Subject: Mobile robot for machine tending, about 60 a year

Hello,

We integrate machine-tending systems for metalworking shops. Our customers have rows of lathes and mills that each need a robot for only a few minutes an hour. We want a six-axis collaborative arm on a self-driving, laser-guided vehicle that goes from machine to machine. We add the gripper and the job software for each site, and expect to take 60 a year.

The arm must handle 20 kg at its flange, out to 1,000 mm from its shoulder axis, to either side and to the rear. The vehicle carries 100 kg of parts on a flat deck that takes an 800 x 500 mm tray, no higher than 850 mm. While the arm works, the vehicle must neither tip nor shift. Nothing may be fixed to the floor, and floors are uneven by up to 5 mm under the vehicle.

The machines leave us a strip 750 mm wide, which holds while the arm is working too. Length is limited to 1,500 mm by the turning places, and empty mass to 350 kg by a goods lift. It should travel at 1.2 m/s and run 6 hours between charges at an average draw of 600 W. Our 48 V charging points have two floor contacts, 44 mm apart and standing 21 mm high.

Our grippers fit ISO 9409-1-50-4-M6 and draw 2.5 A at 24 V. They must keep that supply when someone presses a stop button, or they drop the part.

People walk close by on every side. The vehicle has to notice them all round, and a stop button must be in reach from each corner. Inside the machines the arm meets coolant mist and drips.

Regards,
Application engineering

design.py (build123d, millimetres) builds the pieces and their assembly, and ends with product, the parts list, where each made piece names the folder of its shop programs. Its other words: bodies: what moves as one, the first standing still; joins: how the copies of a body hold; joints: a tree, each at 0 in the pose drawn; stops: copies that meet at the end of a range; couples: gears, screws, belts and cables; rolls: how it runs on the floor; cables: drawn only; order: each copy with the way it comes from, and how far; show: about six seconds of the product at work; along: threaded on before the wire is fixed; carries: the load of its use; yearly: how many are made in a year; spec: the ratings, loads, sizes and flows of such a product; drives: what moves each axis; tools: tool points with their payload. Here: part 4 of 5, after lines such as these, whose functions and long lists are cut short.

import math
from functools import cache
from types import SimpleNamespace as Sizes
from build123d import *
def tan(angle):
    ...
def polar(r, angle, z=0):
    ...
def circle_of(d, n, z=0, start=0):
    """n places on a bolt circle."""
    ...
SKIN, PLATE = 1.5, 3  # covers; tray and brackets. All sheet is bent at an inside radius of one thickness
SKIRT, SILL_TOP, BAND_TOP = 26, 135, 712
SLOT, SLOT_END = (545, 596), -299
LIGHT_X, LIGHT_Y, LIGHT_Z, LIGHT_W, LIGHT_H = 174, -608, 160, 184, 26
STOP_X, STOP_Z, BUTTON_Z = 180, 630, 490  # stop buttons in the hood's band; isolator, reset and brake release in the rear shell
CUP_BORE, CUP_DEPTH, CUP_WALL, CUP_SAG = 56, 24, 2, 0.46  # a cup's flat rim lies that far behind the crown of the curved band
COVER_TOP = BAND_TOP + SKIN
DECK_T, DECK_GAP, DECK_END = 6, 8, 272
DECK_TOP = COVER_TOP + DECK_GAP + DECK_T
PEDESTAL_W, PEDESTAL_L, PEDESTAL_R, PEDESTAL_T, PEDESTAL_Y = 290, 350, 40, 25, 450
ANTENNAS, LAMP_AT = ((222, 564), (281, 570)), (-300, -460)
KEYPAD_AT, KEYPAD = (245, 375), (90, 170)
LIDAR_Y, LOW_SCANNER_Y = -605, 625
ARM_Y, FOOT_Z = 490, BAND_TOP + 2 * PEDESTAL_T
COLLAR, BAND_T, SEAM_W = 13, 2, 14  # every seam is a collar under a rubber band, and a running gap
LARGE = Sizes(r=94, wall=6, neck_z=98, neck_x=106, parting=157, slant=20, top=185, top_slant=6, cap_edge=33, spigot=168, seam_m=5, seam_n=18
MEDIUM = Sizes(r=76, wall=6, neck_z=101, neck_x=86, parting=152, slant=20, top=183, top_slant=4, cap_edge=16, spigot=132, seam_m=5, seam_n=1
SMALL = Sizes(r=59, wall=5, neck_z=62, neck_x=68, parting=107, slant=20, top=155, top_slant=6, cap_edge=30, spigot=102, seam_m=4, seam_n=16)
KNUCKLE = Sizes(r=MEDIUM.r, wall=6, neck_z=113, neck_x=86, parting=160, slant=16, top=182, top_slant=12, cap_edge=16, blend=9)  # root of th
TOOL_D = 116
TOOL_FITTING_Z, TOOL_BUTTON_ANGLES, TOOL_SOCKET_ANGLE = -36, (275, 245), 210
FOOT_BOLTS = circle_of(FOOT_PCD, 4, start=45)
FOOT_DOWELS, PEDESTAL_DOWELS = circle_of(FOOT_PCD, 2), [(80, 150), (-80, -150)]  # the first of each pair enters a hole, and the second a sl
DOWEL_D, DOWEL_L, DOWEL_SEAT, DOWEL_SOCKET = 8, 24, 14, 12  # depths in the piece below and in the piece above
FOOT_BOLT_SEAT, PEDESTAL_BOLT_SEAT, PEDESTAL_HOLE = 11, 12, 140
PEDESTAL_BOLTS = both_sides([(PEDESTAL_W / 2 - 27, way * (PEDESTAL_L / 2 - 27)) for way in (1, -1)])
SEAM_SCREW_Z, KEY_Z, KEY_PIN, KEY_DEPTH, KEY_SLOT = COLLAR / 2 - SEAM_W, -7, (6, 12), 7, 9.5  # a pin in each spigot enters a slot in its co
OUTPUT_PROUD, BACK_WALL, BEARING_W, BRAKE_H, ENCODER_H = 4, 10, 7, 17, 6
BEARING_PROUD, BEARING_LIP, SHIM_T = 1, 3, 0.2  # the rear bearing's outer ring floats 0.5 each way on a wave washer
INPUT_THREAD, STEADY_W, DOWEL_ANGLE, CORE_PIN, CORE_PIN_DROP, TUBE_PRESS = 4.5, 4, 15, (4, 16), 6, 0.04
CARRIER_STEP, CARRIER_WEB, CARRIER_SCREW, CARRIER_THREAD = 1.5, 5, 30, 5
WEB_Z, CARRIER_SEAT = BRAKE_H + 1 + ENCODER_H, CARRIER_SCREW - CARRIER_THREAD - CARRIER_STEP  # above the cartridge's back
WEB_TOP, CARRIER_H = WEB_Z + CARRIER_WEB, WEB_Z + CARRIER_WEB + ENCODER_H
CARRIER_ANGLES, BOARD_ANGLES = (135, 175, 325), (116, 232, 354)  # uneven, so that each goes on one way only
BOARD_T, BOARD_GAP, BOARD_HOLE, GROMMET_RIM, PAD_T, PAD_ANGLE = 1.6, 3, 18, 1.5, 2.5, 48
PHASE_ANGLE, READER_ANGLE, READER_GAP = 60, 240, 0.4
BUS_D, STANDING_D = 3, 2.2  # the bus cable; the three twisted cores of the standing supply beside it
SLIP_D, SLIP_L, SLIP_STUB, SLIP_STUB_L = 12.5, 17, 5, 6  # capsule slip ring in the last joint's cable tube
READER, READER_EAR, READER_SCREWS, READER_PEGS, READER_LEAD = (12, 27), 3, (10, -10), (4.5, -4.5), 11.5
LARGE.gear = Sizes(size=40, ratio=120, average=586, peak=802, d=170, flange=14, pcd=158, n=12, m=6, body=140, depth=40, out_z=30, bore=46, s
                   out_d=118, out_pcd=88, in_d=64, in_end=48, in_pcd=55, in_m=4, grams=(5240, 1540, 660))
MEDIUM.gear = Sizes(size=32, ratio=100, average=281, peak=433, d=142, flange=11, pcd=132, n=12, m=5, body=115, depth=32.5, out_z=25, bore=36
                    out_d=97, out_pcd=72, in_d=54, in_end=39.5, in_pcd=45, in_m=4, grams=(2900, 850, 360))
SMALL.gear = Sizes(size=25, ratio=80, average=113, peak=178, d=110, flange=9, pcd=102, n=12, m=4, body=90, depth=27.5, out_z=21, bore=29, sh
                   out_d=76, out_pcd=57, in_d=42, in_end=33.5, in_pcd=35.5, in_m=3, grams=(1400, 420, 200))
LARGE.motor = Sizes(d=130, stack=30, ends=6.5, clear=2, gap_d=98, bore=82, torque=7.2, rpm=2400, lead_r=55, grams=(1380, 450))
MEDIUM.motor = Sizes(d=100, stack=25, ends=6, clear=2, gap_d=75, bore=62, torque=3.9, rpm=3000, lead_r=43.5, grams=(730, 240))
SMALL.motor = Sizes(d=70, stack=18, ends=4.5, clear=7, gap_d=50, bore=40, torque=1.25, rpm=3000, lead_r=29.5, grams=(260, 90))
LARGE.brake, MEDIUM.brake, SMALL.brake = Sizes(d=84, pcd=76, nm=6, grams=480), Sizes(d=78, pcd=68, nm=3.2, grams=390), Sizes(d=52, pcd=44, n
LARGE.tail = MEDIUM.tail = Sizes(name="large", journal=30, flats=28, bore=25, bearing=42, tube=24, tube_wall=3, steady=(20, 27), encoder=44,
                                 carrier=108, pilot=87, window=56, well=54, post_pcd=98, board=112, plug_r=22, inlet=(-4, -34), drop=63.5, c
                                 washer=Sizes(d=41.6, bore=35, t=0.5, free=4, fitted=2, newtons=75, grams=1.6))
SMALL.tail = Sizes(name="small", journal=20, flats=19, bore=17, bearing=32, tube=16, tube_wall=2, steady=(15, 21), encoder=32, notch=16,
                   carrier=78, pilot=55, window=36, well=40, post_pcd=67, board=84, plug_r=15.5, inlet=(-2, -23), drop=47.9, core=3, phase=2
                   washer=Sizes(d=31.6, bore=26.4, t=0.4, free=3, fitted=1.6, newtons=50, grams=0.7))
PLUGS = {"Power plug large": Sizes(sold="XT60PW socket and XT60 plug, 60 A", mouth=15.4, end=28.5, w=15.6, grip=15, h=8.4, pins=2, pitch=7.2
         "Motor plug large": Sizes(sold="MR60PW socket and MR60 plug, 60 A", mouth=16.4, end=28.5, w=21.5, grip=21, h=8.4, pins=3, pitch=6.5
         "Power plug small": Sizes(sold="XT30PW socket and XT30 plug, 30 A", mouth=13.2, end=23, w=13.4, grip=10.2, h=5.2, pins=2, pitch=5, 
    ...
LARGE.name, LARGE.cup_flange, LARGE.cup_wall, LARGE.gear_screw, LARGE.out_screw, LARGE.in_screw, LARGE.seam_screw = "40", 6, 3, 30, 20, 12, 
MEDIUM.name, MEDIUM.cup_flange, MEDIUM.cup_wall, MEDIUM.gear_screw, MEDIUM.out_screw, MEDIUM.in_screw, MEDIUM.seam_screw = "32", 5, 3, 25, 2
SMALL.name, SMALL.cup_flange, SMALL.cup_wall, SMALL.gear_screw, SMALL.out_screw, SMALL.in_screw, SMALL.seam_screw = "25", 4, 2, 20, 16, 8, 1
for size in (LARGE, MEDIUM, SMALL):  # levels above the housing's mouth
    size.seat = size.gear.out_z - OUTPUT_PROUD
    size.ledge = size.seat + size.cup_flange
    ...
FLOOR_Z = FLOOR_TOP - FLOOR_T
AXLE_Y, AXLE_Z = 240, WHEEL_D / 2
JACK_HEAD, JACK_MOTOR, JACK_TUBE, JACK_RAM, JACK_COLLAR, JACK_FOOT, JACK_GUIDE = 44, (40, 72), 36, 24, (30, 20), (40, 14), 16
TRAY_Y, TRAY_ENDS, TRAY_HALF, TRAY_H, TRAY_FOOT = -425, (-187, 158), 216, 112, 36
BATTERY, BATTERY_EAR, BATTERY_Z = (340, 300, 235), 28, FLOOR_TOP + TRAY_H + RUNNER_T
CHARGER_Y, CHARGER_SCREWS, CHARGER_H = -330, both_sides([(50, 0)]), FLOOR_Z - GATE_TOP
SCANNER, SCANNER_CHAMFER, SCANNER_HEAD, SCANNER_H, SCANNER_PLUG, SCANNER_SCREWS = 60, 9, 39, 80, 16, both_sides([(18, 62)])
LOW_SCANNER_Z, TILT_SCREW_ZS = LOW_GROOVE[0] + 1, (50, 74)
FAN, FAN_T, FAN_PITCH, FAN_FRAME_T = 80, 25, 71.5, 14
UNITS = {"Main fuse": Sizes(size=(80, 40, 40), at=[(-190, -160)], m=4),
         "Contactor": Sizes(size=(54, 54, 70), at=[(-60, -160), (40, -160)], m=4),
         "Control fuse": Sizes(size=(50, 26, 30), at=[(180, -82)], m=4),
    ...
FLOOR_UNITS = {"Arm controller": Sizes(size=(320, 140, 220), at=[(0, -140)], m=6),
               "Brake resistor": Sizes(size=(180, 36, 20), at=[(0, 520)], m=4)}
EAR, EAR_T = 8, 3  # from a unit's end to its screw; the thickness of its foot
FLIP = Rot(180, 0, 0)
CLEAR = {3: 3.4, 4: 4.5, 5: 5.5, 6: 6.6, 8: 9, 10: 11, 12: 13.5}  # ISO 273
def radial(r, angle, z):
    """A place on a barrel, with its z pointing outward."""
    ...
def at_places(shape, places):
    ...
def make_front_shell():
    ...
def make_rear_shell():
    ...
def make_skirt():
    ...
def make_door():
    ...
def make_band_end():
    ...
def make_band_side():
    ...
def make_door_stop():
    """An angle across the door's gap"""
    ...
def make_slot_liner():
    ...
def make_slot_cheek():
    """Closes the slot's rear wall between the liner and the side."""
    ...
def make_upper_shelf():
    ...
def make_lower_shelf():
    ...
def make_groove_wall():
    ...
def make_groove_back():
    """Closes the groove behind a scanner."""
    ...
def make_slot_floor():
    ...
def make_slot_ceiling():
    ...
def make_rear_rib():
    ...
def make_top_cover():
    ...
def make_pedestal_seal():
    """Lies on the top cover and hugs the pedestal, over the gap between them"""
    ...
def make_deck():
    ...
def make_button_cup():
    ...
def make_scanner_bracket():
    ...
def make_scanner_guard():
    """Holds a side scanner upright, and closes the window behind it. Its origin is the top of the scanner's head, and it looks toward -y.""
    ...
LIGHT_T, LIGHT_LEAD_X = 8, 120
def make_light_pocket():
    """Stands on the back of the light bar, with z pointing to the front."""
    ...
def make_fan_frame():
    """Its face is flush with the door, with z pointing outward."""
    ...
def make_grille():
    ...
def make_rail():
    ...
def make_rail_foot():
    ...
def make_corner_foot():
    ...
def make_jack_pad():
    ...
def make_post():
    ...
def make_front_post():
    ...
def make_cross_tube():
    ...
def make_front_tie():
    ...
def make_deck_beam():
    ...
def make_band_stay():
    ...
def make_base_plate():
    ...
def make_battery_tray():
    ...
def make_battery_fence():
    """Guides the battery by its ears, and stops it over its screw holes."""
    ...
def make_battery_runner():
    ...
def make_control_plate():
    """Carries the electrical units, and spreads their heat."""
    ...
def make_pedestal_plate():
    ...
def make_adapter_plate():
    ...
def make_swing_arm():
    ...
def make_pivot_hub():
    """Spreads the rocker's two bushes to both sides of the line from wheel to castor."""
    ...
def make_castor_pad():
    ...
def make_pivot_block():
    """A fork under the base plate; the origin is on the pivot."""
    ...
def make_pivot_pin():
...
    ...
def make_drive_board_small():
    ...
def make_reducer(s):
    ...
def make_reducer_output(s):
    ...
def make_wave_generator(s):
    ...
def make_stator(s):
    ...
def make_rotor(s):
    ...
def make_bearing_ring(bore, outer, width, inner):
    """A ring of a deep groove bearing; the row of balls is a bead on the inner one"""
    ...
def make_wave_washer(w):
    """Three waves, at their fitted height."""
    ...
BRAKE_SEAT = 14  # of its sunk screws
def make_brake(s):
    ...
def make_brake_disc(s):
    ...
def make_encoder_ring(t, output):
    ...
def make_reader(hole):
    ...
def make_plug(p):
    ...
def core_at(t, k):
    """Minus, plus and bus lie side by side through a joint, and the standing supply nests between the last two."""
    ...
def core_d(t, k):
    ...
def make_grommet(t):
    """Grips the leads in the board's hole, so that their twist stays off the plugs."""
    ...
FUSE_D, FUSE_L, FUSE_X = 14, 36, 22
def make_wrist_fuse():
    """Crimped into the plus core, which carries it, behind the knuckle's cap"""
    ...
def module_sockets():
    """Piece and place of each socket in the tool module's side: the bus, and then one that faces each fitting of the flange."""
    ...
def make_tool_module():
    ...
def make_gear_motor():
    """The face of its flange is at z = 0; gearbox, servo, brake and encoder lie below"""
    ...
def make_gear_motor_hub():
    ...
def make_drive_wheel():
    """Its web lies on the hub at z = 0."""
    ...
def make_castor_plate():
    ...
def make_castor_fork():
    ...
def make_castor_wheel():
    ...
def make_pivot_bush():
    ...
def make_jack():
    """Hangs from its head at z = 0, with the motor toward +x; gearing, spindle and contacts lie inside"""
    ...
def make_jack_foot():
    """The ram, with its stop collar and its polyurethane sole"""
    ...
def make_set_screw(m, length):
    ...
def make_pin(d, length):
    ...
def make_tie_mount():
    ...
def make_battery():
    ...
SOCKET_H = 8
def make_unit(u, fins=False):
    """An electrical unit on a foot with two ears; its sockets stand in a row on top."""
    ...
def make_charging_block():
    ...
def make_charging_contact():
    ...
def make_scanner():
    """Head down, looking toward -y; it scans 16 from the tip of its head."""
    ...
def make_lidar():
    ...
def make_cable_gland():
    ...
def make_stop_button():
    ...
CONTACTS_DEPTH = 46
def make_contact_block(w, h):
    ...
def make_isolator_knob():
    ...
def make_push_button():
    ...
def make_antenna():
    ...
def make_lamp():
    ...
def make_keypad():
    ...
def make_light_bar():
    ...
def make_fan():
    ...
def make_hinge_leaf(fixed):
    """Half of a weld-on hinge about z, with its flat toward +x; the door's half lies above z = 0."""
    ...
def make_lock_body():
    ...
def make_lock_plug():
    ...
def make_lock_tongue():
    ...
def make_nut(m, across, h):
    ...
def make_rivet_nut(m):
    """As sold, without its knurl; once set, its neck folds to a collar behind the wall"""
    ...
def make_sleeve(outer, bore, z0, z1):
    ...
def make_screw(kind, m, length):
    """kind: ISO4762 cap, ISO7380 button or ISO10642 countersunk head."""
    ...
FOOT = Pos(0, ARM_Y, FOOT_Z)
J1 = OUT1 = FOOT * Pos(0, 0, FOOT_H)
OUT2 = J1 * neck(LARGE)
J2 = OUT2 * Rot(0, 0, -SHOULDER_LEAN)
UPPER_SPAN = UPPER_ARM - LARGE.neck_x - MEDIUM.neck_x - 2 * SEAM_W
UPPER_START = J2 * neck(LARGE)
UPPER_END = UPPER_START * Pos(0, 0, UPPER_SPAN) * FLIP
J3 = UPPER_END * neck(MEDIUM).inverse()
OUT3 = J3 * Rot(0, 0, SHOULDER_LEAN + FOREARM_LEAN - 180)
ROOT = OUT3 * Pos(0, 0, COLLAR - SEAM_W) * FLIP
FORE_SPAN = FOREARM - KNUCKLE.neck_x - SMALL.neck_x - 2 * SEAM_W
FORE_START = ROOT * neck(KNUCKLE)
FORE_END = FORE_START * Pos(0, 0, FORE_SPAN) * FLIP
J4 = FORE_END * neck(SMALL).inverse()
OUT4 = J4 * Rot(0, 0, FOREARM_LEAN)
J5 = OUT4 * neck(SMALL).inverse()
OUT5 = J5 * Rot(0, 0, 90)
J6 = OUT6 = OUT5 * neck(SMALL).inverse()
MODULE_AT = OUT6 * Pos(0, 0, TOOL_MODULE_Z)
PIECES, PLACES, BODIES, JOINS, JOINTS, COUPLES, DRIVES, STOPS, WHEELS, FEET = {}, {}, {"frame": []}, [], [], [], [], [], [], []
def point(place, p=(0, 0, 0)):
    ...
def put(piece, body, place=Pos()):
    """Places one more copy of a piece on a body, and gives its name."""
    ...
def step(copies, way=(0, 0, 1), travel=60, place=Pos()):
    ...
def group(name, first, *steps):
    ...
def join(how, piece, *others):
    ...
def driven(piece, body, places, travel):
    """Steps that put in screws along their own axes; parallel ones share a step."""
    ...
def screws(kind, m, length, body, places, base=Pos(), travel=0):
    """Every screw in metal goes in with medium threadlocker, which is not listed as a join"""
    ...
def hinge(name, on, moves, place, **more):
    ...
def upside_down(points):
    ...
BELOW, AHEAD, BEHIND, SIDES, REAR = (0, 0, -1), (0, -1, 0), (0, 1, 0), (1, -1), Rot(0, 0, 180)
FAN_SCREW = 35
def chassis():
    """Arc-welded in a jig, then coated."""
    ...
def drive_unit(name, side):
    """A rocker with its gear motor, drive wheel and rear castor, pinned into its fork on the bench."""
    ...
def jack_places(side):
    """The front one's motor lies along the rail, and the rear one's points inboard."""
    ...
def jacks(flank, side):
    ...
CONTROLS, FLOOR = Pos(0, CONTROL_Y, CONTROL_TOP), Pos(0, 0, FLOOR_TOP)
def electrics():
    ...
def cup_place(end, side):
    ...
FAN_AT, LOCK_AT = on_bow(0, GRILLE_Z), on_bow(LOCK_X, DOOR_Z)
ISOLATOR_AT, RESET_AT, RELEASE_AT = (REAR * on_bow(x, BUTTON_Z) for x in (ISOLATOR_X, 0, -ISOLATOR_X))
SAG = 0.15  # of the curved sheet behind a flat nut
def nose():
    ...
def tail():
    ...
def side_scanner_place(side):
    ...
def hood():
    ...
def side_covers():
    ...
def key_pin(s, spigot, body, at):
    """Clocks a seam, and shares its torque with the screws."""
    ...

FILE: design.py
def joint(name, s, at, body, out, out_body, parent, rated, peak, speed, last=False):
    """One joint: its core is built on the bench, and screwed into its housing. The last one feeds the tool through a slip ring, and passes no motor power on."""
    n, t, g, rotor_body, floor = s.name, s.tail.name, s.gear, f"{name} rotor", s.back + WEB_TOP
    high = lambda z: at * Pos(0, 0, z)
    reducer = [put(f"Reducer {n}", body, at), put(f"Reducer output {n}", out_body, out), put(f"Wave generator {n}", rotor_body, at)]
    shaft, rotor = put(f"Motor shaft {n}", rotor_body, at), put(f"Rotor {n}", rotor_body, high(s.stack_z))
    cup, stator = put(f"Cartridge {n}", body, at), put(f"Stator {n}", body, high(s.stack_z))
    races = [put(f"Bearing outer ring {t}", body, high(s.race_z)), put(f"Bearing inner ring {t}", rotor_body, high(s.race_z))]
    washer, shim = put(f"Wave washer {t}", body, high(s.race_z + BEARING_W)), put(f"Bearing shim {t}", body, high(s.shim_z))
    steady = [put(f"Steady outer ring {t}", body, high(s.plate_z)), put(f"Steady inner ring {t}", out_body, high(s.plate_z))]
    brake = [put(f"Brake {n}", body, high(s.back)), put(f"Brake disc {n}", rotor_body, high(s.back))]
    flange, tube = put(f"Output flange {n}", out_body, out), put(f"Cable tube {n}", out_body, out)
    rings = [put(f"Motor encoder ring {t}", rotor_body, high(s.plate_z - ENCODER_H)), put(f"Output encoder ring {t}", out_body, high(floor))]
    carrier = put(f"Encoder carrier {t}", body, high(s.back))
    pin, dowel = put("Core pin", body, at * Pos(*core_pin(s, s.seat - CORE_PIN_DROP))), put("Key pin", out_body, out * Pos(*output_dowel(s, KEY_DEPTH - OUTPUT_PROUD - KEY_PIN[1])))
    board, bung = put(f"Drive board {t}", body, high(s.board_z)), put("Slip ring grommet" if last else f"Grommet {t}", body, high(s.board_z + BOARD_T))
    plugs = [put(piece, body, high(s.board_z + BOARD_T) * place) for use, (piece, place) in board_sockets(s.tail).items() if not (last and use == "tube power")]
    slip_ring = [put("Slip ring", out_body, high(s.tube_end)), put("Slip ring stub", body, high(s.tube_end))] if last else []
    pad = put(f"Gap pad {t}", body, high(s.tube_end))
    join("glue", shaft, rotor, rings[0])  # rotor and stator in epoxy; the rest in a weak compound, which lets go when the flange is drawn off
    join("glue", tube, steady[1], rings[1], *slip_ring[:1])
    join("glue", cup, stator)  # the reducer locates the shaft, so the rear bearing slides in its greased seat
    join("glue", carrier, steady[0], pad)
    join("press", races[1], shaft)
    join("press", reducer[0], pin)
    join("press", reducer[1], dowel)
    join("press", flange, tube)
    join("glue", flange, tube)  # pressed in with retaining compound, since it carries the encoder's zero
    join("press", bung, board, *slip_ring[1:])
    join("solder", board, *plugs)
    hinge(name, parent, body if parent == out_body else out_body, at, range=[-360, 360])
    hinge(rotor_body, body, rotor_body, high(s.bearing_z))
    COUPLES.append({"follows": rotor_body, "drive": name, "ratio": g.ratio if parent == out_body else -g.ratio, "between": [reducer[2], reducer[1]], "unit": True})
    DRIVES.append({"joint": name, "by": [stator, rotor], "rated": rated, "peak": peak, "speed": speed, "brake": True})
    readers = group(f"{name} readers", carrier, step(steady, BELOW, 40, at), step(put(f"Motor encoder reader {t}", body, at * reader_place(s, s.plate_z) * FLIP), BELOW, 40, at),
                    step(put(f"Output encoder reader {t}", body, at * reader_place(s, floor)), place=at),
                    *screws("ISO4762", 3, 12, body, on_reader(s, READER_SCREWS, floor + READER_EAR), at))
    core = group(f"{name} core", shaft, step(reducer, BELOW, 20, at), step(dowel, BELOW, 20, at), step(pin, travel=90, place=at),
                 *screws("ISO4762", g.in_m, s.in_screw, rotor_body, circle_of(g.in_pcd, 6, s.seat + g.in_end + s.web), at, 90), step(rotor, travel=90, place=at),
                 step(races, place=at), step(f"@{name} cartridge", travel=140, place=at), step(brake, place=at), *screws("ISO4762", 3, 20, body, brake_places(s, s.back + BRAKE_SEAT), at),
                 step(rings[0], place=at), step(f"@{name} readers", place=at), *screws("ISO4762", 3, CARRIER_SCREW, body, post_places(s, CARRIER_ANGLES, s.back + CARRIER_SEAT), at, 50))
    whole = group(f"{name} joint", put(f"Housing {n}", body, at), step(f"@{name} core", BELOW, 180, at),
                  *screws("ISO4762", g.m, s.gear_screw, body, upside_down(circle_of(g.pcd, g.n, s.seat - g.flange)), at, 60),
                  step(f"@{name} output", BELOW, 180, at), *screws("ISO4762", g.m, s.out_screw, out_body, upside_down(circle_of(g.out_pcd, g.n, -SEAM_W)), out),
                  step([rings[1], pad, *slip_ring, *[put("Board spacer", body, at * Pos(*p)) for p in post_places(s, BOARD_ANGLES, s.tube_end)]], place=at),
                  step(f"@{name} board", place=at), *screws("ISO4762", 3, 10, body, post_places(s, BOARD_ANGLES, s.board_z + BOARD_T), at))
    return [readers, group(f"{name} cartridge", cup, step(shim, BELOW, 110, at), step(washer, BELOW, 110, at), step(stator, BELOW, 110, at)), core,
            group(f"{name} output", flange, step(tube, place=at), key_pin(s, flange, out_body, out)),
            group(f"{name} board", board, step([*plugs, bung], travel=20, place=at)), whole]


def seam(s, at, body, band):
    """The radial screws of a seam, and the rubber band over them."""
    # The band is endless: it is parked on the link before the seam is closed, and then stretched back over the screws
    return [*screws("ISO10642", s.seam_m, s.seam_screw, body, seam_places(s, s.r - BAND_T), at), {"put": [put(f"{band} {s.name}", body, at)], "in_place": "opened"}]


def link(name, body, tube, *ends):
    """A tube, TIG-welded to its two ends (piece, size, place), which are then machined true to each other."""
    start = ends[0][2]
    middle, welding, pins = put(tube, body, start), [], []
    for piece, s, place in ends:
        join("weld", middle, end := put(piece, body, place))
        welding.append(step(end, BELOW, 30, place))
        pins.append(key_pin(s, end, body, place))
    return [group(name, middle, *welding, *pins), step(f"@{name}", place=start)]


def cover(s, at, body, gasket_name, cap_name):
    seal, lid = put(gasket_name, body, at * Location(parting(s))), put(cap_name, body, at)
    join("glue", seal, lid)  # self-adhesive
    return [step(seal, place=at, travel=80), step(lid, place=at, travel=90),
            *driven("Lug screw", body, [at * p for p in cap_screws(s, s.r)], 20)]


def arm():
    adapter = Pos(0, PEDESTAL_Y, BAND_TOP + PEDESTAL_T)
    plate, dowels = put("Adapter plate", "frame", adapter), [put("Dowel", "frame", FOOT * Pos(x, y, -DOWEL_SEAT)) for x, y, _ in FOOT_DOWELS]
    flange, module = put("Tool flange", "flange", OUT6), put("Tool module", "flange", MODULE_AT)
    sockets = [step(put(piece, "flange", MODULE_AT * place), travel=10, place=MODULE_AT * place) for piece, place in module_sockets()]
    join("press", plate, *dowels)  # m6 in H7 and shut in by the foot, drawn at the nominal size
    join("press", "Pedestal plate-1", *(lower := [put("Dowel", "frame", adapter * Pos(*p, -DOWEL_SEAT)) for p in PEDESTAL_DOWELS]))
    join("glue", module, *[s["put"][0] for s in sockets])  # potted in
    steps = [step(lower), step(plate), *screws("ISO4762", 12, 30, "frame", [(*p, PEDESTAL_BOLT_SEAT) for p in PEDESTAL_BOLTS], adapter), step(dowels),
             step(put("Foot", "frame", FOOT)), *screws("ISO4762", 12, 35, "frame", [(x, y, FOOT_BOLT_SEAT) for x, y, _ in FOOT_BOLTS], FOOT, 80),
             *joint("base", LARGE, J1, "turret", OUT1, "frame", "frame", 480, 750, 120), step("@base joint"), *seam(LARGE, OUT1, "frame", "Grey band"),
             *joint("shoulder", LARGE, J2, "upper arm", OUT2, "turret", "turret", 480, 750, 120), step("@shoulder joint", place=J2), *seam(LARGE, OUT2, "turret", "Band"),
             *link("upper link", "upper arm", "Upper arm tube", ("Shoulder end", LARGE, UPPER_START), ("Elbow end", MEDIUM, UPPER_END)),
             *seam(LARGE, UPPER_START, "upper arm", "Grey band"),
             *joint("elbow", MEDIUM, J3, "upper arm", OUT3, "forearm", "upper arm", 250, 430, 180), step("@elbow joint", BELOW, 60, UPPER_END),
             *seam(MEDIUM, UPPER_END, "upper arm", "Grey band"), step(put("Knuckle", "forearm", ROOT), place=ROOT), *seam(MEDIUM, OUT3, "forearm", "Band"),
             *link("fore link", "forearm", "Forearm tube", ("Forearm end", SMALL, FORE_START), ("Forearm end", SMALL, FORE_END)),
             *seam(SMALL, FORE_START, "forearm", "Grey band"), step(put("Wrist fuse", "forearm", ROOT * radial(FUSE_X, 0, KNUCKLE.neck_z)), travel=90, place=ROOT),
             *joint("wrist 1", SMALL, J4, "forearm", OUT4, "first wrist", "forearm", 70, 175, 225), step("@wrist 1 joint", BELOW, 60, FORE_END),
             *seam(SMALL, FORE_END, "forearm", "Grey band"),
             *joint("wrist 2", SMALL, J5, "first wrist", OUT5, "second wrist", "first wrist", 70, 175, 225), step("@wrist 2 joint", BELOW, 60, OUT4),
             *seam(SMALL, OUT4, "first wrist", "Band"),
             *joint("wrist 3", SMALL, J6, "second wrist", OUT6, "flange", "second wrist", 70, 175, 225, last=True), step("@wrist 3 joint", BELOW, 60, OUT5),
             *seam(SMALL, OUT5, "second wrist", "Band"),
             group("tool module", module, *sockets),
             group("tool end", flange, step("@tool module", place=OUT6), *screws("ISO4762", 3, 10, "flange", [(*p, EAR_T) for p in TOOL_MODULE_SCREWS], MODULE_AT, 60),
                   *driven("Tool button", "flange", [OUT6 * tool_fitting(a) for a in TOOL_BUTTON_ANGLES], 20),
                   *driven("Tool socket", "flange", [OUT6 * tool_fitting(TOOL_SOCKET_ANGLE)], 20)),
             step("@tool end", BELOW, 60, OUT6), *seam(SMALL, OUT6, "flange", "Band")]
    for s, at, body in HOUSINGS:
        steps += cover(s, at, body, f"Gasket {s.name}", f"Cap {s.name}")
    return steps + cover(KNUCKLE, ROOT, "forearm", "Knuckle gasket", "Knuckle cap")


HOUSINGS = [(LARGE, J1, "turret"), (LARGE, J2, "upper arm"), (MEDIUM, J3, "upper arm"), (SMALL, J4, "forearm"), (SMALL, J5, "first wrist"), (SMALL, J6, "second wrist")]
ORDER = [*chassis(), *drive_unit("left", -1), *drive_unit("right", 1), *jacks("left", -1), *jacks("right", 1),
         *electrics(), *nose(), *tail(), *hood(), *arm(), *side_covers()]


# ---------------------------------------------------------------- cables
CABLES = []


def lead(d, colour, path):
    """A cable along straight runs between (body, point), bent at 3.1 diameters."""
    spots = [Vector(*p) for _, p in path]
    ways = [(b - a).normalized() for a, b in zip(spots, spots[1:])]
    through = [(path[0][0], spots[0], ways[0])]
    for (body, _), corner, a, b in zip(path[1:], spots[1:], ways, ways[1:]):
        reach = 3.1 * d * tan(a.get_angle(b) / 2)
        through += [(body, corner - a * reach, a), (body, corner + b * reach, b)] if reach > 0.2 else [(body, corner, b)]
    through.append((path[-1][0], spots[-1], ways[-1]))
    CABLES.append({"d": d, "finish": f"{colour} rubber", "through": [[body, [round(v, 2) for v in p], [round(v, 4) for v in way]] for body, p, way in through]})


def on(body, place, *points):
    return [(body, point(place, p)) for p in points]


def fixed(*points):
    return on("frame", Pos(), *points)


def at_plug(s, name, beyond=0, across=0, up=0):
    """A point on the lead of a board's plug; across counts its pins from the middle."""
    piece, place = board_sockets(s.tail)[name]
    p, top = PLUGS[piece], s.board_z + BOARD_T + up
    return point(place, (p.end + beyond, across * p.pitch, top + p.h / 2) if p.mouth else (beyond, 0, top + p.h))


LEAD_PINS = (-0.5, 0.5, 1.5, -3.5)  # where minus, plus, bus and standing supply enter their plugs


def to_bus_plug(s, start, d, across):
    """From the grommet up and over to the bus plug."""
    end, crown = at_plug(s, "tube bus", 0, across), s.board_z + BOARD_T + GROMMET_RIM + 3.2 * d
    return [(*start, crown), (0.45 * start[0] + 0.55 * end[0], 0.45 * start[1] + 0.55 * end[1], crown - d), at_plug(s, "tube bus", d + 0.2, across), end]


def over_board(s, k):
    """Lead k from the grommet to its plug; the power goes round a loop."""
    t, start, bend = s.tail, core_at(s.tail, k), 3.2 * s.tail.core
    if k > 1:
        return to_bus_plug(s, start, core_d(t, k), LEAD_PINS[k])
    crown, corner = s.board_z + BOARD_T + GROMMET_RIM + bend, at_plug(s, "tube power", bend + k * (t.core + 0.4), LEAD_PINS[k])
    dx, dy, _ = polar(2 * bend + k * 1.5 * t.core, 70)
    return [(*start, crown), (corner[0] + dx, corner[1] + dy, crown - 3), corner, at_plug(s, "tube power", 0, LEAD_PINS[k])]


def by_tube(j, out, out_body, k):
    """From behind a joint's output flange, through its cable tube, to its board."""
    s, at, body = HOUSINGS[j]
    spot = core_at(s.tail, k)
    return on(out_body, out, (*spot, -SEAM_W + 4)) + on(body, at, (*spot, s.plate_z), *over_board(s, k))


def by_neck(j, k):
    """From a joint's board, over its edge and round its motor, to the middle of its neck."""
    s, at, body = HOUSINGS[j]
    name, across, r = "neck bus" if k > 1 else "neck power", LEAD_PINS[k], max(s.tail.drop, s.motor.d / 2 + 12)
    end, (x, y) = at_plug(s, name, 0, across), core_at(s.tail, k)
    beyond = r - math.hypot(*at_plug(s, name)[:2])
    low = at_plug(s, name, beyond, across, -22)
    half_way = polar(r, math.degrees(math.atan2(low[1], low[0])) / 2, (low[2] + s.neck_z - x) / 2)
    return on(body, at, end, at_plug(s, name, beyond, across), low, half_way, (r, y, s.neck_z - x))


def slack(body, start, span, k):
    """A wave of spare lead inside a link."""
    return on(body, start, *[(x, 5 * (k - 1), span * n / 5) for n, x in ((1, 0), (2, 22), (3, -22), (4, 0))])


def tool_leads():
    """Nothing twists in the last joint. The slip ring's lower plug passes the cable tube, and its loop lets the flange be drawn 80 off and unplugged."""
    s, ends = SMALL, [place * Pos(0, 0, PLUGS[piece].h) for piece, place in module_sockets()]
    lead(BUS_D, "green", on("second wrist", J6, (0, 0, s.tube_end), *to_bus_plug(s, (0, 0), BUS_D, 0)))
    loop, z = TOOL_D / 2 - TOOL_WALL - 6, -SEAM_W - 11
    lead(BUS_D, "green", on("flange", OUT6, (0, 0, s.tube_end - SLIP_L), (0, 0, z), *[polar(loop, angle, z) for angle in (170, 125, 85, 45)], (loop, 0, TOOL_FITTING_Z))
         + on("flange", MODULE_AT * ends[0], (0, 0, 0)))
    for end, angle in zip(ends[1:], (TOOL_SOCKET_ANGLE, *TOOL_BUTTON_ANGLES)):
        lead(3 if angle == TOOL_SOCKET_ANGLE else 1.5, "grey", on("flange", MODULE_AT * end, (0, 0, 0)) + on("flange", OUT6 * tool_fitting(angle), (0, 0, -14)))


def joint_leads(s, at, body):
    t, r, top = s.tail, s.motor.lead_r, s.stack_end + s.motor.ends
    motor, notch = PLUGS[f"Motor plug {t.name}"], at * Rot(0, 0, PHASE_ANGLE)
    for k in (-1, 0, 1):
        y = k * motor.pitch
        lead(t.phase, "orange", on(body, notch, (r, y, top), (r, y, s.back - 2), (t.drop, y, s.back + 18))
             + on(body, at, at_plug(s, "motor", t.drop - t.plug_r - motor.end, k), at_plug(s, "motor", 0, k)))
    hook = lambda name, z: on(body, at, (*at_plug(s, name, 7.5)[:2], z), at_plug(s, name, 7.5, up=4), at_plug(s, name, up=4), at_plug(s, name))
    lead(1, "white", on(body, notch, (r - 1, t.notch / 2 - 1.5, top), (r - 1, t.notch / 2 - 1.5, s.back + 4)) + hook("thermistor", s.back + BRAKE_H))
    lead(1.2, "black", on(body, at, polar(s.brake.d / 2, PHASE_ANGLE - 18, s.back + 11)) + hook("brake", s.back + 11))
    for name, y, z in (("motor encoder", -3, s.plate_z - 3), ("output encoder", READER_LEAD, s.back + WEB_TOP + 2)):
        start = on(body, at * reader_place(s, z), (READER[0] / 2, y, 0), ((t.carrier - t.encoder - READER[0]) / 2, y, 0))
        lead(1.2, "grey", start + hook(name, z + 2))


def arm_cables():
    """Loose cores of high-flex silicone and a torsion-rated bus cable. Those of a cable tube get their plugs on the bench and stay with their joint:
    their far ends are plugged into the next board through its neck."""
    for k, colour in enumerate(("black", "red", "green", "#7040a0")):
        heavy, light, (x, y, z) = core_d(LARGE.tail, k), core_d(SMALL.tail, k), socket("Arm controller", 8 * (k - 1))
        trunk = fixed((x, y, z), (x, y, 560), (x, ARM_Y - 30, 560), (x, ARM_Y - 30, 640)) + on("frame", FOOT, core_at(LARGE.tail, k))
        lead(heavy, colour, trunk + by_tube(0, OUT1, "frame", k))
        lead(heavy, colour, by_neck(0, k) + by_tube(1, OUT2 * REAR, "turret", k))
        lead(heavy, colour, by_neck(1, k) + slack("upper arm", UPPER_START, UPPER_SPAN, k) + by_neck(2, k)[::-1])
        beside, under, _ = polar((k != 1) * (FUSE_D / 2 + 3), 90 * k)  # the plus runs through the fuse, and the others past it
        bend, middle, onward = on("forearm", ROOT, *[(x, beside, KNUCKLE.neck_z + under) for x in (0, FUSE_X + FUSE_L / 2, KNUCKLE.neck_x)])
        lead(heavy, colour, by_tube(2, OUT3, "forearm", k)[::-1] + [bend, middle])
        lead(light, colour, [middle, onward] + slack("forearm", FORE_START, FORE_SPAN, k) + by_neck(3, k)[::-1])
        lead(light, colour, by_tube(3, OUT4 * REAR, "first wrist", k)[::-1] + by_neck(4, k)[::-1])
        lead(light, colour, by_tube(4, OUT5 * REAR, "second wrist", k)[::-1] + by_neck(5, k)[::-1])
    tool_leads()
    for s, at, body in HOUSINGS:
        joint_leads(s, at, body)


def socket(unit, along=0, k=0):
    """A point on a unit's row of sockets."""
    u, plate = (UNITS[unit], CONTROLS) if unit in UNITS else (FLOOR_UNITS[unit], FLOOR)
    return tuple(point(plate, (u.at[k][0] + along, u.at[k][1], u.size[2] + SOCKET_H)))


def down_to(target, z):
    return [(*target[:2], z), target]


def bridge(d, colour, a, b, z, *via):
    """Up from one socket, across at height z, and down to another."""
    lead(d, colour, fixed(a, (*a[:2], z), *[(*p, z) for p in via], *down_to(b, z)))

def vehicle_cables():
    """Each runs by its shortest way here; in the vehicle they are tied in looms along the tubes"""
    pole = lambda x: (x, TRAY_Y + BATTERY[1] / 2 - 32, BATTERY_Z + BATTERY[2] + 14)
    back = -SKIN - SAG - CONTACTS_DEPTH
    bridge(8, "red", pole(-50), socket("Main fuse", -20), 515)
    lead(8, "red", on("frame", ISOLATOR_AT, (0, 10, back), (0, 10, back - 60)) + fixed(*down_to(socket("Main fuse", 20), BUTTON_Z + 10)))
    lead(8, "red", on("frame", ISOLATOR_AT, (0, -10, back), (0, -10, back - 60)) + fixed(*down_to(socket("Contactor", -14), BUTTON_Z - 10)))
    lead(4, "yellow", on("frame", RELEASE_AT, (0, 0, back), (0, 0, back - 60)) + fixed(*down_to(socket("Safety controller", 52), BUTTON_Z)))
    lead(3, "yellow", on("frame", RESET_AT, (0, 0, back), (0, 0, back - 60)) + fixed(*down_to(socket("Safety controller", -12), BUTTON_Z)))
    bridge(8, "red", socket("Contactor", 14), socket("Contactor", -14, 1), 326)
    bridge(8, "red", socket("Contactor", 14, 1), socket("Power distributor", 48), 344)
    bridge(8, "black", pole(-20), socket("Power distributor", 34), 530)
    lead(9, "orange", fixed((0, CHARGER_Y, FLOOR_Z + 14), (0, CHARGER_Y, 185), (20, -240, 185), (20, -240, 520), *down_to(pole(20), 520)))
    bridge(4, "green", pole(50), socket("Computer", 64), 500)
    bridge(12, "orange", socket("Power distributor", 18), socket("Arm controller", -120), 440)
    bridge(6, "orange", socket("Arm controller", -70), socket("Brake resistor", -70), 455)
    bridge(4, "black", socket("Power distributor", -40), socket("Converter", -40), 364, (-220, 25))
    bridge(6, "red", socket("Contactor", -20), socket("Control fuse", -15), 374, (-60, 28))
    bridge(4, "red", socket("Control fuse", 15), socket("Converter", 15), 300)
    bridge(4, "red", socket("Control fuse", 8), socket("Arm controller", 80), 390)
    bridge(6, "red", socket("Contactor", -7), socket("Bus fuse", 14), 318)
    bridge(3, "#7040a0", socket("Bus fuse", -14), socket("Arm controller", 30), 368)
    bridge(4, "yellow", socket("Motion monitor", -34), socket("Safety controller", -20), 338)
    bridge(5, "orange", socket("Power distributor", -10), socket("Jack drive", -50), 300)
    bridge(4, "green", socket("Computer", -8), socket("Jack drive", -8), 312)
    bridge(5, "yellow", socket("Jack drive", 50), socket("Motion monitor", -20), 368)
    bridge(3, "red", socket("Control fuse"), socket("Power distributor", -52), 410)
    bridge(3, "yellow", socket("Safety controller", -28), socket("Power distributor", -30), 420)
    bridge(5, "blue", socket("Converter", 55), socket("Safety controller", 57), 340)
    bridge(5, "blue", socket("Converter", -10), socket("Computer", 48), 314)
    bridge(5, "green", socket("Computer", -64), socket("Radio switch", 45), 310)
    bridge(5, "green", socket("Radio switch", 25), socket("Arm controller", -40), 400)
    bridge(5, "green", socket("Computer", 32), socket("Safety controller", -56), 340)
    bridge(4, "grey", socket("Computer"), socket("Inertial sensor"), 304)
    bridge(5, "yellow", socket("Safety controller", -48), socket("Arm controller", 120), 400)
    for k, side in enumerate(SIDES):
        bridge(7, "orange", socket("Power distributor", -20 * k), socket("Wheel drive", -45, k), 384 - 50 * k)
        bridge(4, "green", socket("Computer", side * 16), socket("Wheel drive", -20, k), 320)
        bridge(5, "yellow", socket("Safety controller", -32 - 8 * k), socket("Wheel drive", 45, k), 354)
        bridge(3, "yellow", socket("Safety controller", -24 + 8 * k), socket("Contactor", 0, k), 400 - 20 * k)
        arm_body = ("right", "left")[k] + " swing arm"
        for d, colour, x, start, z in ((7, "orange", 114, socket("Wheel drive", 22 * (side > 0), k), 300),  # phases and brake
                                       (5, "green", 86, socket("Wheel drive", 22 * (side < 0), k), 300),  # encoder
                                       (5, "yellow", 100, socket("Motion monitor", 20 + 10 * side), 340)):  # safe encoder
            lead(d, colour, fixed(start, (*start[:2], z), (side * x, 345, z), (side * x, 345, 170)) + on(arm_body, Pos(), *down_to((side * x, AXLE_Y, AXLE_Z + 42), 170)))
        front, rear = (on("frame", at, *[(JACK_HEAD / 2 + JACK_MOTOR[1] + out, 0, 12 - JACK_HEAD / 2) for out in (0, 18)]) for at in jack_places(side))
        x, (_, y, z) = side * (TRAY_HALF + 24), front[-1][1]
        for way, along in ((front + fixed((x, y, z), (x, -240, z)), 22), (rear, 36)):
            lead(5, "grey", way + fixed((*way[-1][1][:2], 450), *down_to(socket("Jack drive", side * along), 450)))
        for j, end in enumerate((Pos(), REAR)):
            start = point(cup_place(end, side), (0, 18, -CUP_DEPTH - CUP_WALL - CONTACTS_DEPTH))  # over the cross tubes and under the band's stays
            x, y, z = (side, -side)[j] * 252, (60, 190)[j], 420 + 8 * j + 16 * k
            lead(4, "yellow", fixed(start, (x, y, start[2]), (x, y, z), *down_to(socket("Safety controller", 16 - 8 * j - 16 * k), z)))
        plug = point(side_scanner_place(side), (0, 24, SCANNER_H + SCANNER_PLUG / 2))
        lead(5, "black", fixed(plug, (side * 190, 0, plug[2]), (side * 190, 0, 560 - 10 * k), *down_to(socket("Safety controller", 46 - 7 * k), 560 - 10 * k)))
        x = side * LIGHT_LEAD_X
        lead(3, "grey", fixed((x, LIGHT_Y + LIGHT_T, LIGHT_Z), (x, -240, LIGHT_Z), (x, -240, 465 + 5 * k), *down_to(socket("Computer", -28 - 8 * k), 465 + 5 * k)))
        x, y = ANTENNAS[k]
        lead(3, "black", fixed((x, y, COVER_TOP - 12), (x, y, 642), (160 + 10 * k, 440, 642), (160 + 10 * k, 440, 570 + 6 * k),
                               *down_to(socket("Radio switch", -20 - 20 * k), 570 + 6 * k)))
    z, y = LOW_SCANNER_Z + SCANNER_H + SCANNER_PLUG / 2, LOW_SCANNER_Y - 24
    lead(5, "black", fixed((0, -y, z), (0, -500, z), (170, -300, z + 20), (170, -240, z + 20), (170, -240, 420), *down_to(socket("Safety controller", 32), 420)))
    lead(5, "black", fixed((0, y, z), (0, y - 32, z), (0, y - 32, 410), (209, y - 32, 410), *down_to(socket("Safety controller", 24), 410)))
    lead(5, "black", fixed((0, LIDAR_Y, SLOT[0] + 8), (0, LIDAR_Y, 485), (90, -480, 485), (90, -200, 485), *down_to(socket("Computer", 72), 485)))
    lead(2.5, "grey", on("door", FAN_AT, (-FAN / 2, 0, -30), (-130, 0, -34), (-190, -40, -40))
         + fixed((-220, -570, 300), (-250, -520, 380), (-250, 20, 380), *down_to(socket("Computer", -72), 380)))
    lead(2, "grey", fixed((*LAMP_AT, DECK_TOP - 12), (*LAMP_AT, 698), (-200, -400, 698), (-200, -220, 698), (-200, -220, 580), *down_to(socket("Computer", -52), 580)))
    lead(3, "grey", fixed((*KEYPAD_AT, COVER_TOP), (*KEYPAD_AT, 465), *down_to(socket("Computer", -44), 465)))


arm_cables()
vehicle_cables()

if __name__ == "__main__":
    assembly = Compound(children=[
        *at_places(make_base_plate(), PLACES["Base plate"]),  # Base plate
        *at_places(make_rail(), PLACES["Rail"]),  # Rail
        *at_places(make_rail_foot(), PLACES["Rail foot"]),  # Rail foot
        *at_places(make_corner_foot(), PLACES["Corner foot"]),  # Corner foot
        *at_places(make_jack_pad(), PLACES["Jack pad"]),  # Jack pad
        *at_places(make_post(), PLACES["Post"]),  # Post
        *at_places(make_front_post(), PLACES["Front post"]),  # Front post
        *at_places(make_deck_beam(), PLACES["Deck beam"]),  # Deck beam
        *at_places(make_band_stay(), PLACES["Band stay"]),  # Band stay
        *at_places(make_cross_tube(), PLACES["Cross tube"]),  # Cross tube
        *at_places(make_front_tie(), PLACES["Front tie"]),  # Front tie
        *at_places(make_pedestal_plate(), PLACES["Pedestal plate"]),  # Pedestal plate
        *at_places(make_rivet_nut(4), PLACES["Rivet nut M4"]),  # Rivet nut M4
        *at_places(make_rivet_nut(6), PLACES["Rivet nut M6"]),  # Rivet nut M6
        *at_places(make_swing_arm(), PLACES["Swing arm"]),  # Swing arm
        *at_places(make_pivot_hub(), PLACES["Pivot hub"]),  # Pivot hub
        *at_places(make_pivot_bush(), PLACES["Pivot bush"]),  # Pivot bush
        *at_places(make_gear_motor(), PLACES["Gear motor"]),  # Gear motor
        *at_places(make_gear_motor_hub(), PLACES["Gear motor hub"]),  # Gear motor hub
        *at_places(make_drive_wheel(), PLACES["Drive wheel"]),  # Drive wheel
        *at_places(make_screw("ISO4762", 6, 20), PLACES["Cap screw M6x20"]),  # Cap screw M6x20
        *at_places(make_pivot_block(), PLACES["Pivot block"]),  # Pivot block
        *at_places(make_pivot_pin(), PLACES["Pivot pin"]),  # Pivot pin
        *at_places(make_set_screw(6, 12), PLACES["Pivot set screw"]),  # Pivot set screw
        *at_places(make_castor_pad(), PLACES["Castor pad"]),  # Castor pad
        *at_places(make_screw("ISO4762", 8, 35), PLACES["Cap screw M8x35"]),  # Cap screw M8x35
        *at_places(make_screw("ISO4762", 8, 20), PLACES["Cap screw M8x20"]),  # Cap screw M8x20
        *at_places(make_screw("ISO4762", 8, 16), PLACES["Cap screw M8x16"]),  # Cap screw M8x16
        *at_places(make_castor_plate(), PLACES["Castor plate"]),  # Castor plate
        *at_places(make_castor_fork(), PLACES["Castor fork"]),  # Castor fork
        *at_places(make_castor_wheel(), PLACES["Castor wheel"]),  # Castor wheel
        *at_places(make_screw("ISO4762", 8, 12), PLACES["Cap screw M8x12"]),  # Cap screw M8x12
        *at_places(make_jack(), PLACES["Jack"]),  # Jack
        *at_places(make_jack_foot(), PLACES["Jack foot"]),  # Jack foot
        *at_places(make_screw("ISO4762", 5, 50), PLACES["Cap screw M5x50"]),  # Cap screw M5x50
        *at_places(make_charging_block(), PLACES["Charging block"]),  # Charging block
        *at_places(make_charging_contact(), PLACES["Charging contact"]),  # Charging contact
        *at_places(make_battery_tray(), PLACES["Battery tray"]),  # Battery tray
        *at_places(make_battery_fence(), PLACES["Battery fence"]),  # Battery fence
        *at_places(make_battery_runner(), PLACES["Battery runner"]),  # Battery runner
        *at_places(make_screw("ISO10642", 4, 10), PLACES["Countersunk screw M4x10"]),  # Countersunk screw M4x10
        *at_places(make_screw("ISO4762", 6, 16), PLACES["Cap screw M6x16"]),  # Cap screw M6x16
        *at_places(make_unit(FLOOR_UNITS["Arm controller"]), PLACES["Arm controller"]),  # Arm controller
        *at_places(make_unit(FLOOR_UNITS["Brake resistor"]), PLACES["Brake resistor"]),  # Brake resistor
        *at_places(make_screw("ISO4762", 4, 8), PLACES["Cap screw M4x8"]),  # Cap screw M4x8
        *at_places(make_screw("ISO4762", 6, 10), PLACES["Cap screw M6x10"]),  # Cap screw M6x10
        *at_places(make_control_plate(), PLACES["Control plate"]),  # Control plate
        *at_places(make_unit(UNITS["Main fuse"]), PLACES["Main fuse"]),  # Main fuse
        *at_places(make_unit(UNITS["Contactor"]), PLACES["Contactor"]),  # Contactor
        *at_places(make_unit(UNITS["Control fuse"]), PLACES["Control fuse"]),  # Control fuse
        *at_places(make_unit(UNITS["Bus fuse"]), PLACES["Bus fuse"]),  # Bus fuse
        *at_places(make_unit(UNITS["Converter"], fins=True), PLACES["Converter"]),  # Converter
        *at_places(make_unit(UNITS["Power distributor"]), PLACES["Power distributor"]),  # Power distributor
        *at_places(make_unit(UNITS["Computer"], fins=True), PLACES["Computer"]),  # Computer
        *at_places(make_unit(UNITS["Safety controller"]), PLACES["Safety controller"]),  # Safety controller
        *at_places(make_unit(UNITS["Motion monitor"]), PLACES["Motion monitor"]),  # Motion monitor
        *at_places(make_unit(UNITS["Jack drive"], fins=True), PLACES["Jack drive"]),  # Jack drive
        *at_places(make_unit(UNITS["Radio switch"]), PLACES["Radio switch"]),  # Radio switch
        *at_places(make_unit(UNITS["Inertial sensor"]), PLACES["Inertial sensor"]),  # Inertial sensor
        *at_places(make_unit(UNITS["Wheel drive"], fins=True), PLACES["Wheel drive"]),  # Wheel drive
        *at_places(make_screw("ISO7380", 4, 16), PLACES["Button screw M4x16"]),  # Button screw M4x16
        *at_places(make_battery(), PLACES["Battery"]),  # Battery
        *at_places(make_screw("ISO4762", 6, 25), PLACES["Cap screw M6x25"]),  # Cap screw M6x25
        *at_places(make_front_shell(), PLACES["Front shell"]),  # Front shell
        *at_places(make_upper_shelf(), PLACES["Upper shelf"]),  # Upper shelf
        *at_places(make_nut(8, 14, 6.5), PLACES["Weld nut"]),  # Weld nut
        *at_places(make_lower_shelf(), PLACES["Lower shelf"]),  # Lower shelf
        *at_places(make_groove_wall(), PLACES["Groove wall"]),  # Groove wall
        *at_places(make_scanner_bracket(), PLACES["Scanner bracket"]),  # Scanner bracket
        *at_places(make_button_cup(), PLACES["Button cup"]),  # Button cup
        *at_places(make_skirt(), PLACES["Skirt"]),  # Skirt
        *at_places(make_groove_back(), PLACES["Groove back"]),  # Groove back
        *at_places(make_scanner(), PLACES["Scanner"]),  # Scanner
        *at_places(make_set_screw(4, 6), PLACES["Tilt screw"]),  # Tilt screw
        *at_places(make_screw("ISO4762", 4, 10), PLACES["Cap screw M4x10"]),  # Cap screw M4x10
        *at_places(make_stop_button(), PLACES["Stop button"]),  # Stop button
        *at_places(make_contact_block(30, 40), PLACES["Stop contacts"]),  # Stop contacts
        *at_places(make_slot_floor(), PLACES["Slot floor"]),  # Slot floor
        *at_places(make_slot_liner(), PLACES["Slot liner"]),  # Slot liner
        *at_places(make_slot_cheek(), PLACES["Slot cheek"]),  # Slot cheek
        *at_places(make_slot_ceiling(), PLACES["Slot ceiling"]),  # Slot ceiling
        *at_places(make_screw("ISO4762", 5, 8), PLACES["Slot screw"]),  # Slot screw
        *at_places(make_tie_mount(), PLACES["Tie mount"]),  # Tie mount
        *at_places(make_door(), PLACES["Door"]),  # Door
        *at_places(make_hinge_leaf(True), PLACES["Hinge pin leaf"]),  # Hinge pin leaf
        *at_places(make_hinge_leaf(False), PLACES["Hinge door leaf"]),  # Hinge door leaf
        *at_places(make_door_stop(), PLACES["Door stop"]),  # Door stop
        *at_places(make_lock_body(), PLACES["Lock body"]),  # Lock body
        *at_places(make_lock_plug(), PLACES["Lock plug"]),  # Lock plug
        *at_places(make_nut(22, 27, 5), PLACES["Lock nut"]),  # Lock nut
        *at_places(make_lock_tongue(), PLACES["Lock tongue"]),  # Lock tongue
        *at_places(make_sleeve(10, 5.3, 0, 1), PLACES["Tongue washer"]),  # Tongue washer
        *at_places(make_screw("ISO4762", 5, 10), PLACES["Cap screw M5x10"]),  # Cap screw M5x10
        *at_places(make_fan_frame(), PLACES["Fan frame"]),  # Fan frame
        *at_places(make_grille(), PLACES["Grille"]),  # Grille
        *at_places(make_fan(), PLACES["Fan"]),  # Fan
        *at_places(make_screw("ISO7380", 4, FAN_SCREW), PLACES["Fan screw"]),  # Fan screw
        *at_places(make_light_pocket(), PLACES["Light pocket"]),  # Light pocket
        *at_places(make_light_bar(), PLACES["Light bar"]),  # Light bar
        *at_places(make_lidar(), PLACES["Lidar"]),  # Lidar
        *at_places(make_cable_gland(), PLACES["Cable gland"]),  # Cable gland
        *at_places(make_screw("ISO7380", 4, 12), PLACES["Button screw M4x12"]),  # Button screw M4x12
        *at_places(make_rear_shell(), PLACES["Rear shell"]),  # Rear shell
        *at_places(make_rear_rib(), PLACES["Rear rib"]),  # Rear rib
        *at_places(make_isolator_knob(), PLACES["Isolator knob"]),  # Isolator knob
        *at_places(make_contact_block(56, 56), PLACES["Isolator"]),  # Isolator
        *at_places(make_push_button(), PLACES["Release button"]),  # Release button
        *at_places(make_contact_block(30, 40), PLACES["Release contacts"]),  # Release contacts
        *at_places(make_push_button(), PLACES["Reset button"]),  # Reset button
        *at_places(make_contact_block(30, 40), PLACES["Reset contacts"]),  # Reset contacts
        *at_places(make_top_cover(), PLACES["Top cover"]),  # Top cover
        *at_places(make_pedestal_seal(), PLACES["Pedestal seal"]),  # Pedestal seal
        *at_places(make_band_side(), PLACES["Band side"]),  # Band side
        *at_places(make_band_end(), PLACES["Band end"]),  # Band end
        *at_places(make_scanner_guard(), PLACES["Scanner guard"]),  # Scanner guard
        *at_places(make_sleeve(5, 4, -8, 0), PLACES["Insert"]),  # Insert
        *at_places(make_screw("ISO7380", 4, 8), PLACES["Button screw M4x8"]),  # Button screw M4x8
        *at_places(make_keypad(), PLACES["Keypad"]),  # Keypad
        *at_places(make_antenna(), PLACES["Antenna"]),  # Antenna
        *at_places(make_nut(12, 18, 6), PLACES["Antenna nut"]),  # Antenna nut
        *at_places(make_sleeve(20, 6.4, 0, DECK_GAP), PLACES["Deck spacer"]),  # Deck spacer
        *at_places(make_deck(), PLACES["Deck"]),  # Deck
        *at_places(make_screw("ISO10642", 6, 30), PLACES["Countersunk screw M6x30"]),  # Countersunk screw M6x30
        *at_places(make_lamp(), PLACES["Lamp"]),  # Lamp
        *at_places(make_adapter_plate(), PLACES["Adapter plate"]),  # Adapter plate
        *at_places(make_pin(DOWEL_D, DOWEL_L), PLACES["Dowel"]),  # Dowel
        *at_places(make_tool_flange(), PLACES["Tool flange"]),  # Tool flange
        *at_places(make_tool_module(), PLACES["Tool module"]),  # Tool module
        *at_places(make_plug(PLUGS["Tool bus plug"]), PLACES["Tool bus plug"]),  # Tool bus plug
        *at_places(make_plug(PLUGS["Tool lead plug"]), PLACES["Tool lead plug"]),  # Tool lead plug
        *at_places(make_screw("ISO4762", 12, 30), PLACES["Cap screw M12x30"]),  # Cap screw M12x30
        *at_places(make_foot(), PLACES["Foot"]),  # Foot
        *at_places(make_screw("ISO4762", 12, 35), PLACES["Cap screw M12x35"]),  # Cap screw M12x35
        *at_places(make_reducer(LARGE), PLACES["Reducer 40"]),  # Reducer 40
        *at_places(make_reducer_output(LARGE), PLACES["Reducer output 40"]),  # Reducer output 40
        *at_places(make_wave_generator(LARGE), PLACES["Wave generator 40"]),  # Wave generator 40
        *at_places(make_motor_shaft_40(), PLACES["Motor shaft 40"]),  # Motor shaft 40
        *at_places(make_rotor(LARGE), PLACES["Rotor 40"]),  # Rotor 40
        *at_places(make_cartridge_40(), PLACES["Cartridge 40"]),  # Cartridge 40
        *at_places(make_stator(LARGE), PLACES["Stator 40"]),  # Stator 40
        *at_places(make_bearing_ring(LARGE.tail.journal, LARGE.tail.bearing, BEARING_W, False), PLACES["Bearing outer ring large"]),  # Bearing outer ring large
        *at_places(make_bearing_ring(LARGE.tail.journal, LARGE.tail.bearing, BEARING_W, True), PLACES["Bearing inner ring large"]),  # Bearing inner ring large
        *at_places(make_wave_washer(LARGE.tail.washer), PLACES["Wave washer large"]),  # Wave washer large
        *at_places(make_sleeve(LARGE.tail.washer.d, LARGE.tail.washer.bore, 0, SHIM_T), PLACES["Bearing shim large"]),  # Bearing shim large
        *at_places(make_brake(LARGE), PLACES["Brake 40"]),  # Brake 40
        *at_places(make_brake_disc(LARGE), PLACES["Brake disc 40"]),  # Brake disc 40
        *at_places(make_output_flange_40(), PLACES["Output flange 40"]),  # Output flange 40
        *at_places(make_cable_tube_40(), PLACES["Cable tube 40"]),  # Cable tube 40
        *at_places(make_encoder_ring(LARGE.tail, False), PLACES["Motor encoder ring large"]),  # Motor encoder ring large
        *at_places(make_encoder_ring(LARGE.tail, True), PLACES["Output encoder ring large"]),  # Output encoder ring large
        *at_places(make_encoder_carrier_large(), PLACES["Encoder carrier large"]),  # Encoder carrier large
        *at_places(make_reader(3), PLACES["Motor encoder reader large"]),  # Motor encoder reader large
        *at_places(make_reader(CLEAR[3]), PLACES["Output encoder reader large"]),  # Output encoder reader large
        *at_places(make_screw("ISO4762", 3, 12), PLACES["Cap screw M3x12"]),  # Cap screw M3x12
        *at_places(make_bearing_ring(*LARGE.tail.steady, STEADY_W, True), PLACES["Steady inner ring large"]),  # Steady inner ring large
        *at_places(make_bearing_ring(*LARGE.tail.steady, STEADY_W, False), PLACES["Steady outer ring large"]),  # Steady outer ring large
        *at_places(make_screw("ISO4762", 3, 8), PLACES["Cap screw M3x8"]),  # Cap screw M3x8
        *at_places(make_screw("ISO4762", 4, 12), PLACES["Cap screw M4x12"]),  # Cap screw M4x12
        *at_places(make_screw("ISO4762", 3, 20), PLACES["Cap screw M3x20"]),  # Cap screw M3x20
        *at_places(make_screw("ISO4762", 3, 30), PLACES["Cap screw M3x30"]),  # Cap screw M3x30
        *at_places(make_housing_40(), PLACES["Housing 40"]),  # Housing 40
        *at_places(make_screw("ISO4762", 6, 30), PLACES["Cap screw M6x30"]),  # Cap screw M6x30
        *at_places(make_drive_board_large(), PLACES["Drive board large"]),  # Drive board large
        *at_places(make_gap_pad_large(), PLACES["Gap pad large"]),  # Gap pad large
        *at_places(make_pin(*CORE_PIN), PLACES["Core pin"]),  # Core pin
        *at_places(make_pin(*KEY_PIN), PLACES["Key pin"]),  # Key pin
        *at_places(make_sleeve(6, 3.2, 0, BOARD_GAP), PLACES["Board spacer"]),  # Board spacer
        *at_places(make_screw("ISO4762", 3, 10), PLACES["Cap screw M3x10"]),  # Cap screw M3x10
        *at_places(make_grommet(LARGE.tail), PLACES["Grommet large"]),  # Grommet large
        *at_places(make_plug(PLUGS["Motor plug large"]), PLACES["Motor plug large"]),  # Motor plug large
        *at_places(make_plug(PLUGS["Power plug large"]), PLACES["Power plug large"]),  # Power plug large
        *at_places(make_plug(PLUGS["Two-way plug"]), PLACES["Two-way plug"]),  # Two-way plug
        *at_places(make_plug(PLUGS["Brake plug"]), PLACES["Brake plug"]),  # Brake plug
        *at_places(make_plug(PLUGS["Encoder plug"]), PLACES["Encoder plug"]),  # Encoder plug
        *at_places(make_plug(PLUGS["Bus plug"]), PLACES["Bus plug"]),  # Bus plug
        *at_places(make_screw("ISO10642", 5, 20), PLACES["Countersunk screw M5x20"]),  # Countersunk screw M5x20
        *at_places(make_band_40(), PLACES["Grey band 40"]),  # Grey band 40
        *at_places(make_band_40(), PLACES["Band 40"]),  # Band 40
        *at_places(make_upper_arm_tube(), PLACES["Upper arm tube"]),  # Upper arm tube
        *at_places(make_shoulder_end(), PLACES["Shoulder end"]),  # Shoulder end
        *at_places(make_elbow_end(), PLACES["Elbow end"]),  # Elbow end
        *at_places(make_reducer(MEDIUM), PLACES["Reducer 32"]),  # Reducer 32
        *at_places(make_reducer_output(MEDIUM), PLACES["Reducer output 32"]),  # Reducer output 32
        *at_places(make_wave_generator(MEDIUM), PLACES["Wave generator 32"]),  # Wave generator 32
        *at_places(make_motor_shaft_32(), PLACES["Motor shaft 32"]),  # Motor shaft 32
        *at_places(make_rotor(MEDIUM), PLACES["Rotor 32"]),  # Rotor 32
        *at_places(make_cartridge_32(), PLACES["Cartridge 32"]),  # Cartridge 32
        *at_places(make_stator(MEDIUM), PLACES["Stator 32"]),  # Stator 32
        *at_places(make_brake(MEDIUM), PLACES["Brake 32"]),  # Brake 32
        *at_places(make_brake_disc(MEDIUM), PLACES["Brake disc 32"]),  # Brake disc 32
        *at_places(make_output_flange_32(), PLACES["Output flange 32"]),  # Output flange 32
        *at_places(make_cable_tube_32(), PLACES["Cable tube 32"]),  # Cable tube 32
        *at_places(make_housing_32(), PLACES["Housing 32"]),  # Housing 32
        *at_places(make_screw("ISO4762", 5, 25), PLACES["Cap screw M5x25"]),  # Cap screw M5x25
        *at_places(make_screw("ISO4762", 5, 20), PLACES["Cap screw M5x20"]),  # Cap screw M5x20
        *at_places(make_band_32(), PLACES["Grey band 32"]),  # Grey band 32
        *at_places(make_knuckle(), PLACES["Knuckle"]),  # Knuckle
        *at_places(make_wrist_fuse(), PLACES["Wrist fuse"]),  # Wrist fuse
        *at_places(make_band_32(), PLACES["Band 32"]),  # Band 32
        *at_places(make_forearm_tube(), PLACES["Forearm tube"]),  # Forearm tube
        *at_places(make_forearm_end(), PLACES["Forearm end"]),  # Forearm end
        *at_places(make_screw("ISO10642", 4, 16), PLACES["Countersunk screw M4x16"]),  # Countersunk screw M4x16
        *at_places(make_band_25(), PLACES["Grey band 25"]),  # Grey band 25
        *at_places(make_reducer(SMALL), PLACES["Reducer 25"]),  # Reducer 25
        *at_places(make_reducer_output(SMALL), PLACES["Reducer output 25"]),  # Reducer output 25
        *at_places(make_wave_generator(SMALL), PLACES["Wave generator 25"]),  # Wave generator 25
        *at_places(make_motor_shaft_25(), PLACES["Motor shaft 25"]),  # Motor shaft 25
        *at_places(make_rotor(SMALL), PLACES["Rotor 25"]),  # Rotor 25
        *at_places(make_cartridge_25(), PLACES["Cartridge 25"]),  # Cartridge 25
        *at_places(make_stator(SMALL), PLACES["Stator 25"]),  # Stator 25
        *at_places(make_bearing_ring(SMALL.tail.journal, SMALL.tail.bearing, BEARING_W, False), PLACES["Bearing outer ring small"]),  # Bearing outer ring small
        *at_places(make_bearing_ring(SMALL.tail.journal, SMALL.tail.bearing, BEARING_W, True), PLACES["Bearing inner ring small"]),  # Bearing inner ring small
        *at_places(make_wave_washer(SMALL.tail.washer), PLACES["Wave washer small"]),  # Wave washer small
        *at_places(make_sleeve(SMALL.tail.washer.d, SMALL.tail.washer.bore, 0, SHIM_T), PLACES["Bearing shim small"]),  # Bearing shim small
        *at_places(make_brake(SMALL), PLACES["Brake 25"]),  # Brake 25
        *at_places(make_brake_disc(SMALL), PLACES["Brake disc 25"]),  # Brake disc 25
        *at_places(make_output_flange_25(), PLACES["Output flange 25"]),  # Output flange 25
        *at_places(make_cable_tube_25(), PLACES["Cable tube 25"]),  # Cable tube 25
        *at_places(make_encoder_ring(SMALL.tail, False), PLACES["Motor encoder ring small"]),  # Motor encoder ring small
        *at_places(make_encoder_ring(SMALL.tail, True), PLACES["Output encoder ring small"]),  # Output encoder ring small
        *at_places(make_encoder_carrier_small(), PLACES["Encoder carrier small"]),  # Encoder carrier small
        *at_places(make_reader(3), PLACES["Motor encoder reader small"]),  # Motor encoder reader small
        *at_places(make_reader(CLEAR[3]), PLACES["Output encoder reader small"]),  # Output encoder reader small
        *at_places(make_bearing_ring(*SMALL.tail.steady, STEADY_W, True), PLACES["Steady inner ring small"]),  # Steady inner ring small
        *at_places(make_bearing_ring(*SMALL.tail.steady, STEADY_W, False), PLACES["Steady outer ring small"]),  # Steady outer ring small
        *at_places(make_housing_25(), PLACES["Housing 25"]),  # Housing 25
        *at_places(make_screw("ISO4762", 4, 20), PLACES["Cap screw M4x20"]),  # Cap screw M4x20
        *at_places(make_screw("ISO4762", 4, 16), PLACES["Cap screw M4x16"]),  # Cap screw M4x16
        *at_places(make_drive_board_small(), PLACES["Drive board small"]),  # Drive board small
        *at_places(make_gap_pad_small(), PLACES["Gap pad small"]),  # Gap pad small
        *at_places(make_grommet(SMALL.tail), PLACES["Grommet small"]),  # Grommet small
